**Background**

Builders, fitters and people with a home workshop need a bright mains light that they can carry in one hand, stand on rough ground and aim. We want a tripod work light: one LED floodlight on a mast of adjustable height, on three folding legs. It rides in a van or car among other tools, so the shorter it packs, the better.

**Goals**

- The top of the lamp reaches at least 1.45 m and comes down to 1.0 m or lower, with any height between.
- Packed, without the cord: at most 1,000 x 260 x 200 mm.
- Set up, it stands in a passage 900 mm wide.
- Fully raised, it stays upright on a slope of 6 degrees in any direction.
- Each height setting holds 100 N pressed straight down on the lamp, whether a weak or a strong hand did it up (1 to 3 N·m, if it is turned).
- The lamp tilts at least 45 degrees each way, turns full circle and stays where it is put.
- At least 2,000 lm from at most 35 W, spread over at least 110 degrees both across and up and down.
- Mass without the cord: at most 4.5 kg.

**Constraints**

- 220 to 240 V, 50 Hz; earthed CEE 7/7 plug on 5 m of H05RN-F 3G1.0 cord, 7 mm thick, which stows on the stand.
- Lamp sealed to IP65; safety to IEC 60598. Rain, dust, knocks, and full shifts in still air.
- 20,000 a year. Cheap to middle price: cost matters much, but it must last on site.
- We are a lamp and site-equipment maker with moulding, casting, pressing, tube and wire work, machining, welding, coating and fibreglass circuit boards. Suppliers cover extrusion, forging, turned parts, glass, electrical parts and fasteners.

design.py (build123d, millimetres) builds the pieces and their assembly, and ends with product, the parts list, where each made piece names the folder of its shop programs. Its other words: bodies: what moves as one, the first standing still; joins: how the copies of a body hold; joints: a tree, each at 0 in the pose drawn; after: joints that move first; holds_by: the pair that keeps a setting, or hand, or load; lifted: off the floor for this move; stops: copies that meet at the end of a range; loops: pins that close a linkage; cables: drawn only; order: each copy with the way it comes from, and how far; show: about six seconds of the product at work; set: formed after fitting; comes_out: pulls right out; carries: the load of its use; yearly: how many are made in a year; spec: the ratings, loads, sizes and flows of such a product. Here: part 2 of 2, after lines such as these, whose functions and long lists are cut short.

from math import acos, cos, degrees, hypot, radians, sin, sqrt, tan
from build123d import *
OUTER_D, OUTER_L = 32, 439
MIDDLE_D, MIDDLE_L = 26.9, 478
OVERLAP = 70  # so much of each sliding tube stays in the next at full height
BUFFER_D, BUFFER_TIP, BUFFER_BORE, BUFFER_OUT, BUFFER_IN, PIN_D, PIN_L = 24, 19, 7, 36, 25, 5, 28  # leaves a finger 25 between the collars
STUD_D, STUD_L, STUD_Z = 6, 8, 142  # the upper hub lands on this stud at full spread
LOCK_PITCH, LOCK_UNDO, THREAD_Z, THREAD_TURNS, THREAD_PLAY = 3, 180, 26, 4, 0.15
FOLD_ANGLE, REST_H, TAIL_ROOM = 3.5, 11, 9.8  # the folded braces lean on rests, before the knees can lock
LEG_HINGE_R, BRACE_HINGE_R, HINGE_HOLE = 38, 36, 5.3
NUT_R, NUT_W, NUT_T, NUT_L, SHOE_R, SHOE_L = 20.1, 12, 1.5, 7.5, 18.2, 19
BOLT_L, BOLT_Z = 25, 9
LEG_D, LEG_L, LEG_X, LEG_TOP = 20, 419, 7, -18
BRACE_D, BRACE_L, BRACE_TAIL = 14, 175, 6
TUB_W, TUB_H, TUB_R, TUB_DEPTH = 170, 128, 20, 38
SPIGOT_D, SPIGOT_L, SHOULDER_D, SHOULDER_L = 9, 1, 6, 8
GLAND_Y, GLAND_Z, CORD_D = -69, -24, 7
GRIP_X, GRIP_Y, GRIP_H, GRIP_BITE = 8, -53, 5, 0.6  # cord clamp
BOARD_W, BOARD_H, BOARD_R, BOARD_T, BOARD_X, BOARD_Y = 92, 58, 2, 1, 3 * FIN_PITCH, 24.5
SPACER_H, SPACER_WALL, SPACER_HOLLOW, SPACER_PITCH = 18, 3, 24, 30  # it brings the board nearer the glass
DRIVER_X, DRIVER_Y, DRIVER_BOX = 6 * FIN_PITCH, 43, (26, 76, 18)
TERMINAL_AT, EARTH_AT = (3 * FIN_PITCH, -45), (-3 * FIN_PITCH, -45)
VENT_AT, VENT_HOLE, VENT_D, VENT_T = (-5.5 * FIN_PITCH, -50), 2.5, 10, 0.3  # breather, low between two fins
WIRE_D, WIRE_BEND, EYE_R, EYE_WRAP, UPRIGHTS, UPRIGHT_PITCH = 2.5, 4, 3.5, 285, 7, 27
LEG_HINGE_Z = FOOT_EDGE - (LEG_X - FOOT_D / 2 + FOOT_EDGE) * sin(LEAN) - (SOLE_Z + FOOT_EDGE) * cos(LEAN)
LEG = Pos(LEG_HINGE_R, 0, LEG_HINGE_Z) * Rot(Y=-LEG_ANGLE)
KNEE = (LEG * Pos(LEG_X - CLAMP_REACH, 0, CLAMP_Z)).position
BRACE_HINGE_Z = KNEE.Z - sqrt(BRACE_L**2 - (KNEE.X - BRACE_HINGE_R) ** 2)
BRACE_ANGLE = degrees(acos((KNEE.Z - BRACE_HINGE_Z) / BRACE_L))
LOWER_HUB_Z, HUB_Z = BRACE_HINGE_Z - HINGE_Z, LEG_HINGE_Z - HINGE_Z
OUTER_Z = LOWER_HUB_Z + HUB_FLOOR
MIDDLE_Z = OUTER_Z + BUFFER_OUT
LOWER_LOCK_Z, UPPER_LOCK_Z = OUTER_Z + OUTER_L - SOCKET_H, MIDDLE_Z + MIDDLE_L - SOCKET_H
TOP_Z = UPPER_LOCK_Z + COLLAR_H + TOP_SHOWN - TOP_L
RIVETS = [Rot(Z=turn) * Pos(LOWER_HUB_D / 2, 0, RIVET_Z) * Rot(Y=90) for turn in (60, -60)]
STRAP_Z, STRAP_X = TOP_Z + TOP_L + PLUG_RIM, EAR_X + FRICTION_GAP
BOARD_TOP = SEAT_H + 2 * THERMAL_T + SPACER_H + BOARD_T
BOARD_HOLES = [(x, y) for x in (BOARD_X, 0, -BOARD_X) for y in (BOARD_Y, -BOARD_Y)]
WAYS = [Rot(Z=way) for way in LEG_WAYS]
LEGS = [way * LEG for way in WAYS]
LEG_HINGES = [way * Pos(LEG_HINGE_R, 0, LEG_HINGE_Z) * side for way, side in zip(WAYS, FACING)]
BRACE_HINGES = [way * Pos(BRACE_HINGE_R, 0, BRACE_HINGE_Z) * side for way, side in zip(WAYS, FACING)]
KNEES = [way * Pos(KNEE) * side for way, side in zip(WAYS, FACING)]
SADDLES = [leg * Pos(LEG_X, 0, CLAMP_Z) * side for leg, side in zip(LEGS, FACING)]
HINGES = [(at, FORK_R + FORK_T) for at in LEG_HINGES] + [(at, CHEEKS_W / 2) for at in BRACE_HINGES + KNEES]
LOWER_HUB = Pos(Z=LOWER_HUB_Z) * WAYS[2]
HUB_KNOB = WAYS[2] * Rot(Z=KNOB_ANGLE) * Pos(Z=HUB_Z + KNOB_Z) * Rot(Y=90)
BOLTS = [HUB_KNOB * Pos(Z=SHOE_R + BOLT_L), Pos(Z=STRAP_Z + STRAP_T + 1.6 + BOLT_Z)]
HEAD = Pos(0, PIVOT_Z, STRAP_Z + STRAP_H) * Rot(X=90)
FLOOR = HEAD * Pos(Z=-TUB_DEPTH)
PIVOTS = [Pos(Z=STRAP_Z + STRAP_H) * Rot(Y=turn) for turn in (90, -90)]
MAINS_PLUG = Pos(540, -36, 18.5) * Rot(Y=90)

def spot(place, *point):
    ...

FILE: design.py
def heading(place, *along):
    return tuple(Vector(spot(place, *along or (0, 0, 1))) - spot(place))


def copies(name, *numbers):
    return [f"{name}-{n}" for n in numbers]


def put(names, direction=None, travel=40, **more):
    step = {"put": [names] if isinstance(names, str) else names, **more}
    return {**step, "from": direction, "travel": travel} if direction else step


def made(name, material, finish, **more):
    return {name: {"folder": name.lower().replace(" ", "_"), "material": material, "finish": finish, **more}}

def threads(male, d, pitch, start, end):
    return [{"male": male, "d": d, "pitch": pitch, "from": [0, 0, start], "to": [0, 0, end]}]


def leg_steps(k):
    """A leg is welded, coated and fitted out aside; then it is hinged and braced. Its lock nuts only take up the play."""
    n, place = k + 1, LEGS[k]
    down, out = heading(place, 0, 0, -1), heading(place, 1, 0, 0)
    hooks = [put(copies("Cord hook", 1, 2), out), put("Hook cap-1", heading(place), 15), put("Hook cap-2", down, 15)]
    turn = {"turn": {"at": spot(place, LEG_X, 0, 0), "axis": down, "angle": 180}} if k == 0 else {}
    steps = [{"group": f"leg {n}", "steps": [
        put(f"Leg-{n}"), put(f"Fork-{n}", heading(place)), *(hooks if k == 0 else []),
        put(f"Leg clamp-{n}", down, 260, **turn), put(f"Foot-{n}", down),
        put(f"Clamp screw-{n}", heading(SADDLES[k])), put(f"Clamp nut-{n}", heading(SADDLES[k], 0, 0, -1), 15)]},
        put(f"Brace-{n}", heading(WAYS[k] * Rot(Y=BRACE_ANGLE))), put(f"@leg {n}", heading(WAYS[k], 1, 0, 0.3), 60)]
    for i in (k, k + 3, k + 6):
        steps += [put(f"Hinge screw-{i + 1}", heading(HINGES[i][0]), 32), put(f"Hinge nut-{i + 1}", heading(HINGES[i][0], 0, 0, -1), 12)]
    return steps


def lock_steps(name, travel):
    """The sleeve snaps on before the collar covers its barbs; a lock comes apart the same way."""
    screwed = (THREAD_TURNS + 1) * LOCK_PITCH
    return [put(f"{name} sleeve-1", Z, travel), put(f"{name} collet-1", Z, travel),
            put(f"{name} collar-1", path=[(0, 0, screwed), (0, 0, travel - screwed)], lead=LOCK_PITCH, at=(0, 0, 0))]


def lead(finish, *points):
    return {"d": 2.2, "finish": finish, "through": [["head", spot(FLOOR, *p), heading(FLOOR, *d)] for p, d in points]}


BLUE, SLATE, CORES = "#33307f paint", "#62667a paint", ("brown plastic", "blue plastic")
NYLON, STEEL, STRONG_STEEL = "PA6-GF30", "mild steel S235", "structural steel S355"
X, Z, FRONT, BACK = (1, 0, 0), (0, 0, 1), (0, -1, 0), (0, 1, 0)
RAISE = OUTER_Z + OUTER_L - OVERLAP - MIDDLE_Z
TOP_DOWN, TOP_UP = MIDDLE_Z + BUFFER_IN - TOP_Z, MIDDLE_Z + MIDDLE_L - OVERLAP - TOP_Z
FOLDED_KNEE = Vector(BRACE_HINGE_R, 0, BRACE_HINGE_Z) + Vector(0, 0, BRACE_L).rotate(Axis.Y, FOLD_ANGLE)
FOLD = FOLDED_KNEE.Z + sqrt((KNEE - LEG.position).length ** 2 - (FOLDED_KNEE.X - LEG_HINGE_R) ** 2) - LEG_HINGE_Z
SPREAD = OUTER_Z + STUD_Z + STUD_D / 2 - HUB_Z
INLET = ((0, GRIP_Y + 7, GLAND_Z + TUB_DEPTH), (0, 1, 0))  # the jacket ends beyond the cord clamp
BOARD_SCREWS = copies("Board screw", *range(1, len(BOARD_HOLES) + 1))
POLES = [(TERMINAL_AT[0], TERMINAL_AT[1] + y, 6) for y in (6.75, -6.75)]

product = {
    "name": "Tripod work light",
    "yearly": 20000,
    "pieces": {
        **made("Outer tube", STEEL, BLUE), **made("Middle tube", STEEL, BLUE), **made("Top tube", STEEL, BLUE),
        **made("Middle shell", "acetal (POM)", "black plastic"), **made("Top shell", "acetal (POM)", "black plastic"),
        **made("Lower sleeve", NYLON, "black plastic"), **made("Upper sleeve", NYLON, "black plastic"),
        **made("Lower collar", "PA6", "black plastic"), **made("Upper collar", "PA6", "black plastic"),
        **made("Lower collet", "acetal (POM)", "black plastic"), **made("Upper collet", "acetal (POM)", "black plastic"),
        **made("Top plug", "cold-heading steel C10C", "zinc steel"), **made("Buffer", "rubber EPDM", "black rubber"),
        **made("Upper hub", NYLON, "black plastic"), **made("Lower hub", NYLON, "black plastic"),
        **made("Knob", NYLON, "black plastic"), **made("Leg clamp", NYLON, "black plastic"),
        **made("Hub shoe", NYLON, "black plastic"),
        **made("Leg", STEEL, BLUE), **made("Fork", "steel DC01", BLUE), **made("Brace", STEEL, BLUE),
        **made("Cord hook", STRONG_STEEL, BLUE), **made("Hook cap", "TPE", "black rubber"), **made("Foot", "TPE", "black rubber"),
        **made("Bracket", STRONG_STEEL, SLATE), **made("Friction washer", "rubber EPDM", "black rubber"),
        **made("Housing", "aluminium A380", SLATE), **made("Frame", "aluminium A380", SLATE),
        **made("Gasket", "silicone", "black rubber"), **made("Reflector", "aluminium 1050-H14", "polished aluminium"),
        **made("LED board", "FR4", "white plastic"),
        **made("Guard rail", STEEL, "black paint"), **made("Guard upright", STEEL, "black paint"),
        **made("Guard loop", STEEL, "black paint"),
        "Hinge screw": {"bought": "ISO7045 M5x30", "finish": "zinc flake"}, "Hinge nut": {"bought": "ISO7040 M5"},
        "Clamp screw": {"bought": "ISO7045 M5x35", "finish": "zinc flake"}, "Clamp nut": {"bought": "ISO7040 M5"},
        "Hub rivet": {"bought": "blind rivet ISO 15979 4 x 10", "material": "cold-heading steel C10C", "finish": "zinc steel", "set": True},
        "Buffer pin": {"bought": f"spring pin ISO 8752 {PIN_D} x {PIN_L}", "material": "stainless spring steel 301", "finish": "steel"},
        "Stop stud": {"bought": f"weld stud ISO 13918 UT {STUD_D} x {STUD_L}", "material": STEEL, "finish": BLUE},
        "Hub nut": {"bought": "T-nut M6 with a square base", "material": STEEL, "finish": "zinc steel",
                    "threads": threads(False, 6, 1, -NUT_T, NUT_L)},
        "Knob bolt": {"bought": f"ISO4017 M6x{BOLT_L}"}, "Knob washer": {"bought": "ISO7089 M6"},
        "Pivot screw": {"bought": f"socket shoulder screw {SHOULDER_D} x {SHOULDER_L}, M5, with locking patch",
                        "material": "bolt steel 23MnB4", "finish": "zinc steel",
                        "threads": threads(True, 5, 0.8, -SHOULDER_L, -SHOULDER_L - 9.5)},
        "Pivot washer": {"bought": "ISO7089 M6"}, "Spring washer": {"bought": "DIN137 M6", "finish": "black zinc flake"},
        "Frame screw": {"bought": "ISO7045 M4x25", "finish": "black zinc flake"},
        "Frame washer": {"bought": "ISO7089 M4", "finish": "black zinc flake"},
        "Board screw": {"bought": "ISO7045 M3x25"}, "Driver screw": {"bought": "ISO7045 M3x6"},
        "Reflector screw": {"bought": "ISO7045 M3x6"}, "Terminal screw": {"bought": "ISO7045 M3x8"},
        "Earth screw": {"bought": "ISO7045 M4x8"}, "Cord clamp screw": {"bought": "ISO7045 M3x16"},
        "Cord clamp": {"bought": "cord clamp bar for cords of 6.5 to 8.5, 16 between holes", "material": "PA6", "finish": "white plastic"},
        "Earth washer": {"bought": "toothed lock washer DIN 6798 A 4.3", "material": "spring steel", "finish": "zinc steel"},
        "Earth lug": {"bought": "ring terminal M4, 1 mm2", "material": "copper", "finish": "tin"},
        "Cable gland": {"bought": "cable gland M12 x 1.5, IP68, with O-ring, for cords of 4 to 8", "material": "brass CW617N",
                        "finish": "nickel", "grams": 14, "threads": threads(True, 12, 1.5, 0, -8)},
        "Thermal pad": {"bought": "insulating thermal pad 0.25 mm, 2 W/mK, adhesive on both faces, die-cut",
                        "finish": "grey rubber", "grams": 3},
        "LED spacer": {"bought": f"extruded aluminium spacer {BOARD_W} x {BOARD_H} x {SPACER_H}, hollow, milled on both faces and drilled",
                       "finish": "aluminium", "grams": 123},
        "Membrane vent": {"bought": f"membrane vent {VENT_D} across, IP67, ePTFE on a self-adhesive polyester ring",
                          "material": "PET", "finish": "white plastic"},
        "Glass": {"bought": "toughened glass pane 4 mm", "material": "glass", "finish": "clear"},
        "Driver": {"bought": "potted LED driver 230 V 30 W, isolated SELV output 900 mA 27-36 V, with fuse",
                   "finish": "aluminium", "grams": 70},
        "Terminal block": {"bought": "terminal block 2-pole 250 V 10 A", "material": "PA6", "finish": "white plastic", "grams": 6},
        "Mains plug": {"bought": "mains plug CEE 7/7 250 V 16 A IP44, on 5 m of H05RN-F 3G1.0",
                       "finish": "black rubber", "grams": 60},  # and 380 of cord
    },

    "bodies": {
        "stand": ["Outer tube-1"],
        "lower collar": ["Lower collar-1"],
        "middle": ["Middle tube-1", *copies("Middle shell", 1, 2), "Buffer-1", "Buffer pin-1", "Upper sleeve-1", "Upper collet-1"],
        "upper collar": ["Upper collar-1"],
        "top": ["Top tube-1", *copies("Top shell", 1, 2), "Top plug-1", "Knob washer-1"],
        "head knob": ["Knob-2", "Knob bolt-2"],
        "bracket": ["Bracket-1"],
        "head": ["Housing-1", *copies("Thermal pad", 1, 2), "LED spacer-1", "LED board-1", "Driver-1", "Terminal block-1", "Terminal screw-1", "Earth lug-1",
                 "Earth washer-1", "Earth screw-1", "Cable gland-1", "Reflector-1", "Glass-1", "Frame-1", "Guard loop-1",
                 "Membrane vent-1", *copies("Guard upright", *range(1, UPRIGHTS + 1)), *BOARD_SCREWS,
                 *[c for name in ("Reflector screw", "Frame washer", "Frame screw") for c in copies(name, 1, 2, 3, 4)],
                 *[c for name in ("Driver screw", "Gasket", "Guard rail", "Friction washer", "Pivot washer",
                                  "Spring washer", "Pivot screw", "Cord clamp", "Cord clamp screw") for c in copies(name, 1, 2)]],
        "hub": ["Upper hub-1", "Hub nut-1", "Hub shoe-1"],
        "hub knob": ["Knob-1", "Knob bolt-1"],
        **{f"leg {n}": [f"{name}-{n}" for name in ("Leg", "Fork", "Leg clamp", "Foot", "Clamp screw", "Clamp nut")]
           + copies("Hinge screw", n, n + 6) + copies("Hinge nut", n, n + 6)
           + (copies("Cord hook", 1, 2) + copies("Hook cap", 1, 2) if n == 1 else []) for n in (1, 2, 3)},
        **{f"brace {n}": [f"Brace-{n}"] for n in (1, 2, 3)},
    },
    "joins": [
        ["Lower sleeve-1", "Outer tube-1", "snap"], ["Upper sleeve-1", "Middle tube-1", "snap"],
        ["Buffer pin-1", "Middle tube-1", "press"], *[[f"Hub rivet-{n}", "Outer tube-1", "stake"] for n in (1, 2)],
        ["Top plug-1", "Top tube-1", "press"], ["Stop stud-1", "Outer tube-1", "weld"],  # knurled; stud weld
        ["Membrane vent-1", "Housing-1", "glue"],  # by the acrylic adhesive on its polyester ring
        *[[f"Knob-{n}", f"Knob bolt-{n}", "overmould"] for n in (1, 2)],
        *[[f"Fork-{n}", f"Leg-{n}", "weld"] for n in (1, 2, 3)],  # TIG, round the lap
        *[[f"Foot-{n}", f"Leg-{n}", "press"] for n in (1, 2, 3)],
        *[[f"Cord hook-{n}", "Leg-1", "weld"] for n in (1, 2)],  # stud welds
        *[[f"Hook cap-{n}", f"Cord hook-{n}", "press"] for n in (1, 2)],
        *[[f"Guard upright-{n + 1}", wire, "weld"] for n in range(UPRIGHTS)  # resistance welds at the crossings
          for wire in ("Guard rail-1", "Guard rail-2", "Guard loop-1")],
    ],

    "joints": [
        {"name": "lower lock", "type": "screw", "on": "stand", "moves": "lower collar", "at": (0, 0, LOWER_LOCK_Z), "axis": Z,
         "pitch": LOCK_PITCH, "range": [0, (THREAD_TURNS + 1) * 360], "comes_out": True},
        {"name": "middle stage", "type": "slide", "on": "stand", "moves": "middle", "at": (0, 0, LOWER_LOCK_Z), "axis": Z,
         "range": [0, RAISE], "after": {"lower lock": LOCK_UNDO}, "holds_by": ["Lower collet-1", "Middle tube-1"]},
        {"name": "upper lock", "type": "screw", "on": "middle", "moves": "upper collar", "at": (0, 0, UPPER_LOCK_Z), "axis": Z,
         "pitch": LOCK_PITCH, "range": [0, (THREAD_TURNS + 1) * 360], "comes_out": True},
        {"name": "top stage", "type": "slide", "on": "middle", "moves": "top", "at": (0, 0, UPPER_LOCK_Z), "axis": Z,
         "range": [TOP_DOWN, TOP_UP], "after": {"upper lock": LOCK_UNDO}, "holds_by": ["Upper collet-1", "Top tube-1"]},
        {"name": "pan lock", "type": "screw", "on": "top", "moves": "head knob", "at": (0, 0, STRAP_Z), "axis": Z,
         "pitch": 1, "range": [0, 13 * 360], "comes_out": True},
        {"name": "pan", "type": "hinge", "on": "top", "moves": "bracket", "at": (0, 0, STRAP_Z), "axis": Z,
         "after": {"pan lock": 180}, "holds_by": ["Knob washer-1", "Bracket-1"]},  # the cord ends it after a turn or two
        {"name": "tilt", "type": "hinge", "on": "bracket", "moves": "head", "at": spot(PIVOTS[0]), "axis": X,
         "holds_by": ["Friction washer-1", "Bracket-1"]},  # both sides grip; the cord ends it at half a turn each way
        {"name": "fold", "type": "slide", "on": "stand", "moves": "hub", "at": (0, 0, HUB_Z), "axis": Z,
         "range": [SPREAD, FOLD], "after": {"hub lock": 360}, "holds_by": ["Hub shoe-1", "Outer tube-1"], "lifted": True},
        {"name": "hub lock", "type": "screw", "on": "hub", "moves": "hub knob", "at": spot(HUB_KNOB), "axis": heading(HUB_KNOB),
         "pitch": 1, "range": [0, 10 * 360], "comes_out": True},
        # Legs and braces follow the hub through the loops: a leg swings from 6 to 62 degrees off the mast
        *[{"name": f"leg {k + 1}", "type": "hinge", "on": "hub", "moves": f"leg {k + 1}", "at": spot(place), "axis": heading(place)}
          for k, place in enumerate(LEG_HINGES)],
        *[{"name": f"brace {k + 1}", "type": "hinge", "on": "stand", "moves": f"brace {k + 1}", "at": spot(place), "axis": heading(place)}
          for k, place in enumerate(BRACE_HINGES)],
    ],
    "loops": [{"between": [f"brace {k + 1}", f"leg {k + 1}"], "at": spot(place), "axis": heading(place)} for k, place in enumerate(KNEES)],
    "stops": [
        {"joint": "middle stage", "at": RAISE, "between": ["Middle shell-1", "Lower sleeve-1"]},
        {"joint": "middle stage", "at": 0, "between": ["Buffer-1", "Lower hub-1"]},
        {"joint": "top stage", "at": TOP_UP, "between": ["Top shell-1", "Upper sleeve-1"]},
        {"joint": "top stage", "at": TOP_DOWN, "between": ["Top tube-1", "Buffer-1"]},
        {"joint": "fold", "at": FOLD, "between": ["Brace-1", "Lower hub-1"]},
        {"joint": "fold", "at": SPREAD, "between": ["Upper hub-1", "Stop stud-1"]},
    ],
    "cables": [
        {"d": CORD_D, "finish": "black rubber", "through": [  # it hangs free of the stand and is 5 m long
            ["head", spot(FLOOR, *INLET[0]), (0, 0, -1)], ["head", spot(HEAD, 0, GLAND_Y - 22, GLAND_Z), (0, 0, -1)],
            ["top", (-3, 26, STRAP_Z), (0, 0.2, -1)], ["middle", (3, 30, 640), (0.06, 0, -1)],
            ["stand", (28, 30, 444), (0.14, 0, -1)], ["stand", (51, 30, 296), (0.35, 0, -1)],
            ["stand", (120, 30, 170), (0.75, 0, -1)], ["stand", (232, 30, 56), (0.8, 0.1, -1)],
            ["stand", (295, 46, 3.5), (1, -0.2, 0)], ["stand", (460, -26, 3.5), (1, -0.3, 0)], ["stand", spot(MAINS_PLUG), X]]},
        lead("#2e8b3a plastic", INLET, ((-10, -39, 9), (-1, 0, -0.5)), ((EARTH_AT[0] + 13, EARTH_AT[1], 2), (-1, 0, 0))),
        *[lead(colour, INLET, ((14, y / 3 - 27, 10), (1, 0, -0.3)), ((x - 9, y, z), X)) for colour, (x, y, z) in zip(CORES, POLES)],
        *[lead(colour, ((x + 9, y, z), X), ((DRIVER_X + dx, -DRIVER_BOX[1] / 2, 9), (0, 1, 0)))
          for colour, (x, y, z), dx in zip(CORES, POLES, (-10, -6))],
        *[lead(colour, ((DRIVER_X - 13, 4 * y, 14), (-1, 0, 1)), ((BOARD_W / 2 - 2, y, BOARD_TOP + 1), (-1, 0, -0.5)))
          for colour, y in (("red plastic", 1), ("black plastic", -1))],
    ],
    "order": [
        put("Outer tube-1"), put("Stop stud-1", BACK),
        {"group": "hub", "steps": [put("Upper hub-1"), put("Hub nut-1", path=[heading(HUB_KNOB, 0, 0, -12), (0, 0, -40)]),
                                   put("Hub shoe-1", path=[heading(HUB_KNOB, 0, 0, -12), (0, 0, -40)])]},
        put("@hub", Z, 140), put("Lower hub-1", (0, 0, -1), 45),
        *[put(f"Hub rivet-{n + 1}", heading(LOWER_HUB * at)) for n, at in enumerate(RIVETS)],
        {"group": "middle", "steps": [put("Middle tube-1"), put("Buffer-1", (0, 0, -1)), put("Buffer pin-1", X),
                                      put("Middle shell-1", FRONT), put("Middle shell-2", BACK)]},
        put("@middle", Z, 450), *lock_steps("Lower", 120),
        {"group": "top", "steps": [put("Top tube-1"), put("Top plug-1", Z),  # pressed in while the tube stands on the press's bed
                                   put("Top shell-1", FRONT), put("Top shell-2", BACK)]},
        put("@top", Z, 120), *lock_steps("Upper", 500),
        *[{"group": f"knob {n}", "steps": [put(f"Knob bolt-{n}"), put(f"Knob-{n}", heading(BOLTS[n - 1]))]} for n in (1, 2)],
        put("@knob 1", heading(HUB_KNOB)), *leg_steps(0), *leg_steps(1), *leg_steps(2),
        put("Bracket-1", Z), put("Knob washer-1", Z), put("@knob 2", Z),
        {"group": "guard", "steps": [put(copies("Guard upright", *range(1, UPRIGHTS + 1))),
                                     put([*copies("Guard rail", 1, 2), "Guard loop-1"], BACK)]},
        {"group": "head", "steps": [
            put("Housing-1"), put("Cable gland-1", (0, 0, -1)),
            *[put(names, FRONT, 60) for names in (
                ["Membrane vent-1", "Thermal pad-1"], "LED spacer-1", "Thermal pad-2",
                ["LED board-1", "Driver-1", "Terminal block-1", "Earth lug-1"],
                "Earth washer-1", [*BOARD_SCREWS, *copies("Driver screw", 1, 2), "Terminal screw-1", "Earth screw-1"],
                "Cord clamp-1", "Cord clamp-2", copies("Cord clamp screw", 1, 2),
                "Reflector-1", copies("Reflector screw", 1, 2, 3, 4), "Gasket-1", "Glass-1", "Gasket-2", "Frame-1",
                "@guard", copies("Frame washer", 1, 2, 3, 4), copies("Frame screw", 1, 2, 3, 4))],
            put("Friction washer-1", X), put("Friction washer-2", (-1, 0, 0))]},
        put("@head", Z, 120),
        *[put(f"{name}-{n + 1}", heading(PIVOTS[n])) for n in (0, 1) for name in ("Pivot washer", "Spring washer", "Pivot screw")],
        put("Mains plug-1", Z),  # its cord is led through the gland, clamped and wired before the reflector goes in
    ],
    "show": [
        {"move": {"hub lock": 360}, "seconds": 0.3}, {"move": {"fold": FOLD - 1}, "seconds": 0.8},
        {"move": {"fold": -136}, "seconds": 1},
        {"move": {"hub lock": 0, "lower lock": LOCK_UNDO, "upper lock": LOCK_UNDO}, "seconds": 0.4},
        {"move": {"middle stage": 300, "top stage": 30}, "seconds": 1},
        {"move": {"lower lock": 0, "upper lock": 0, "pan lock": 180}, "seconds": 0.4},
        {"light": True, "seconds": 0.6}, {"move": {"pan": 35, "tilt": 30}, "seconds": 1},
        {"move": {"pan": -25, "tilt": -15}, "seconds": 1.2},
    ],
    "carries": [{"on": ["Top plug-1"], "newtons": 100}],
    "spec": {"volts": 230, "watts": 30, "ip": 65, "size": [None, None, 1230], "grams": 4000},
}
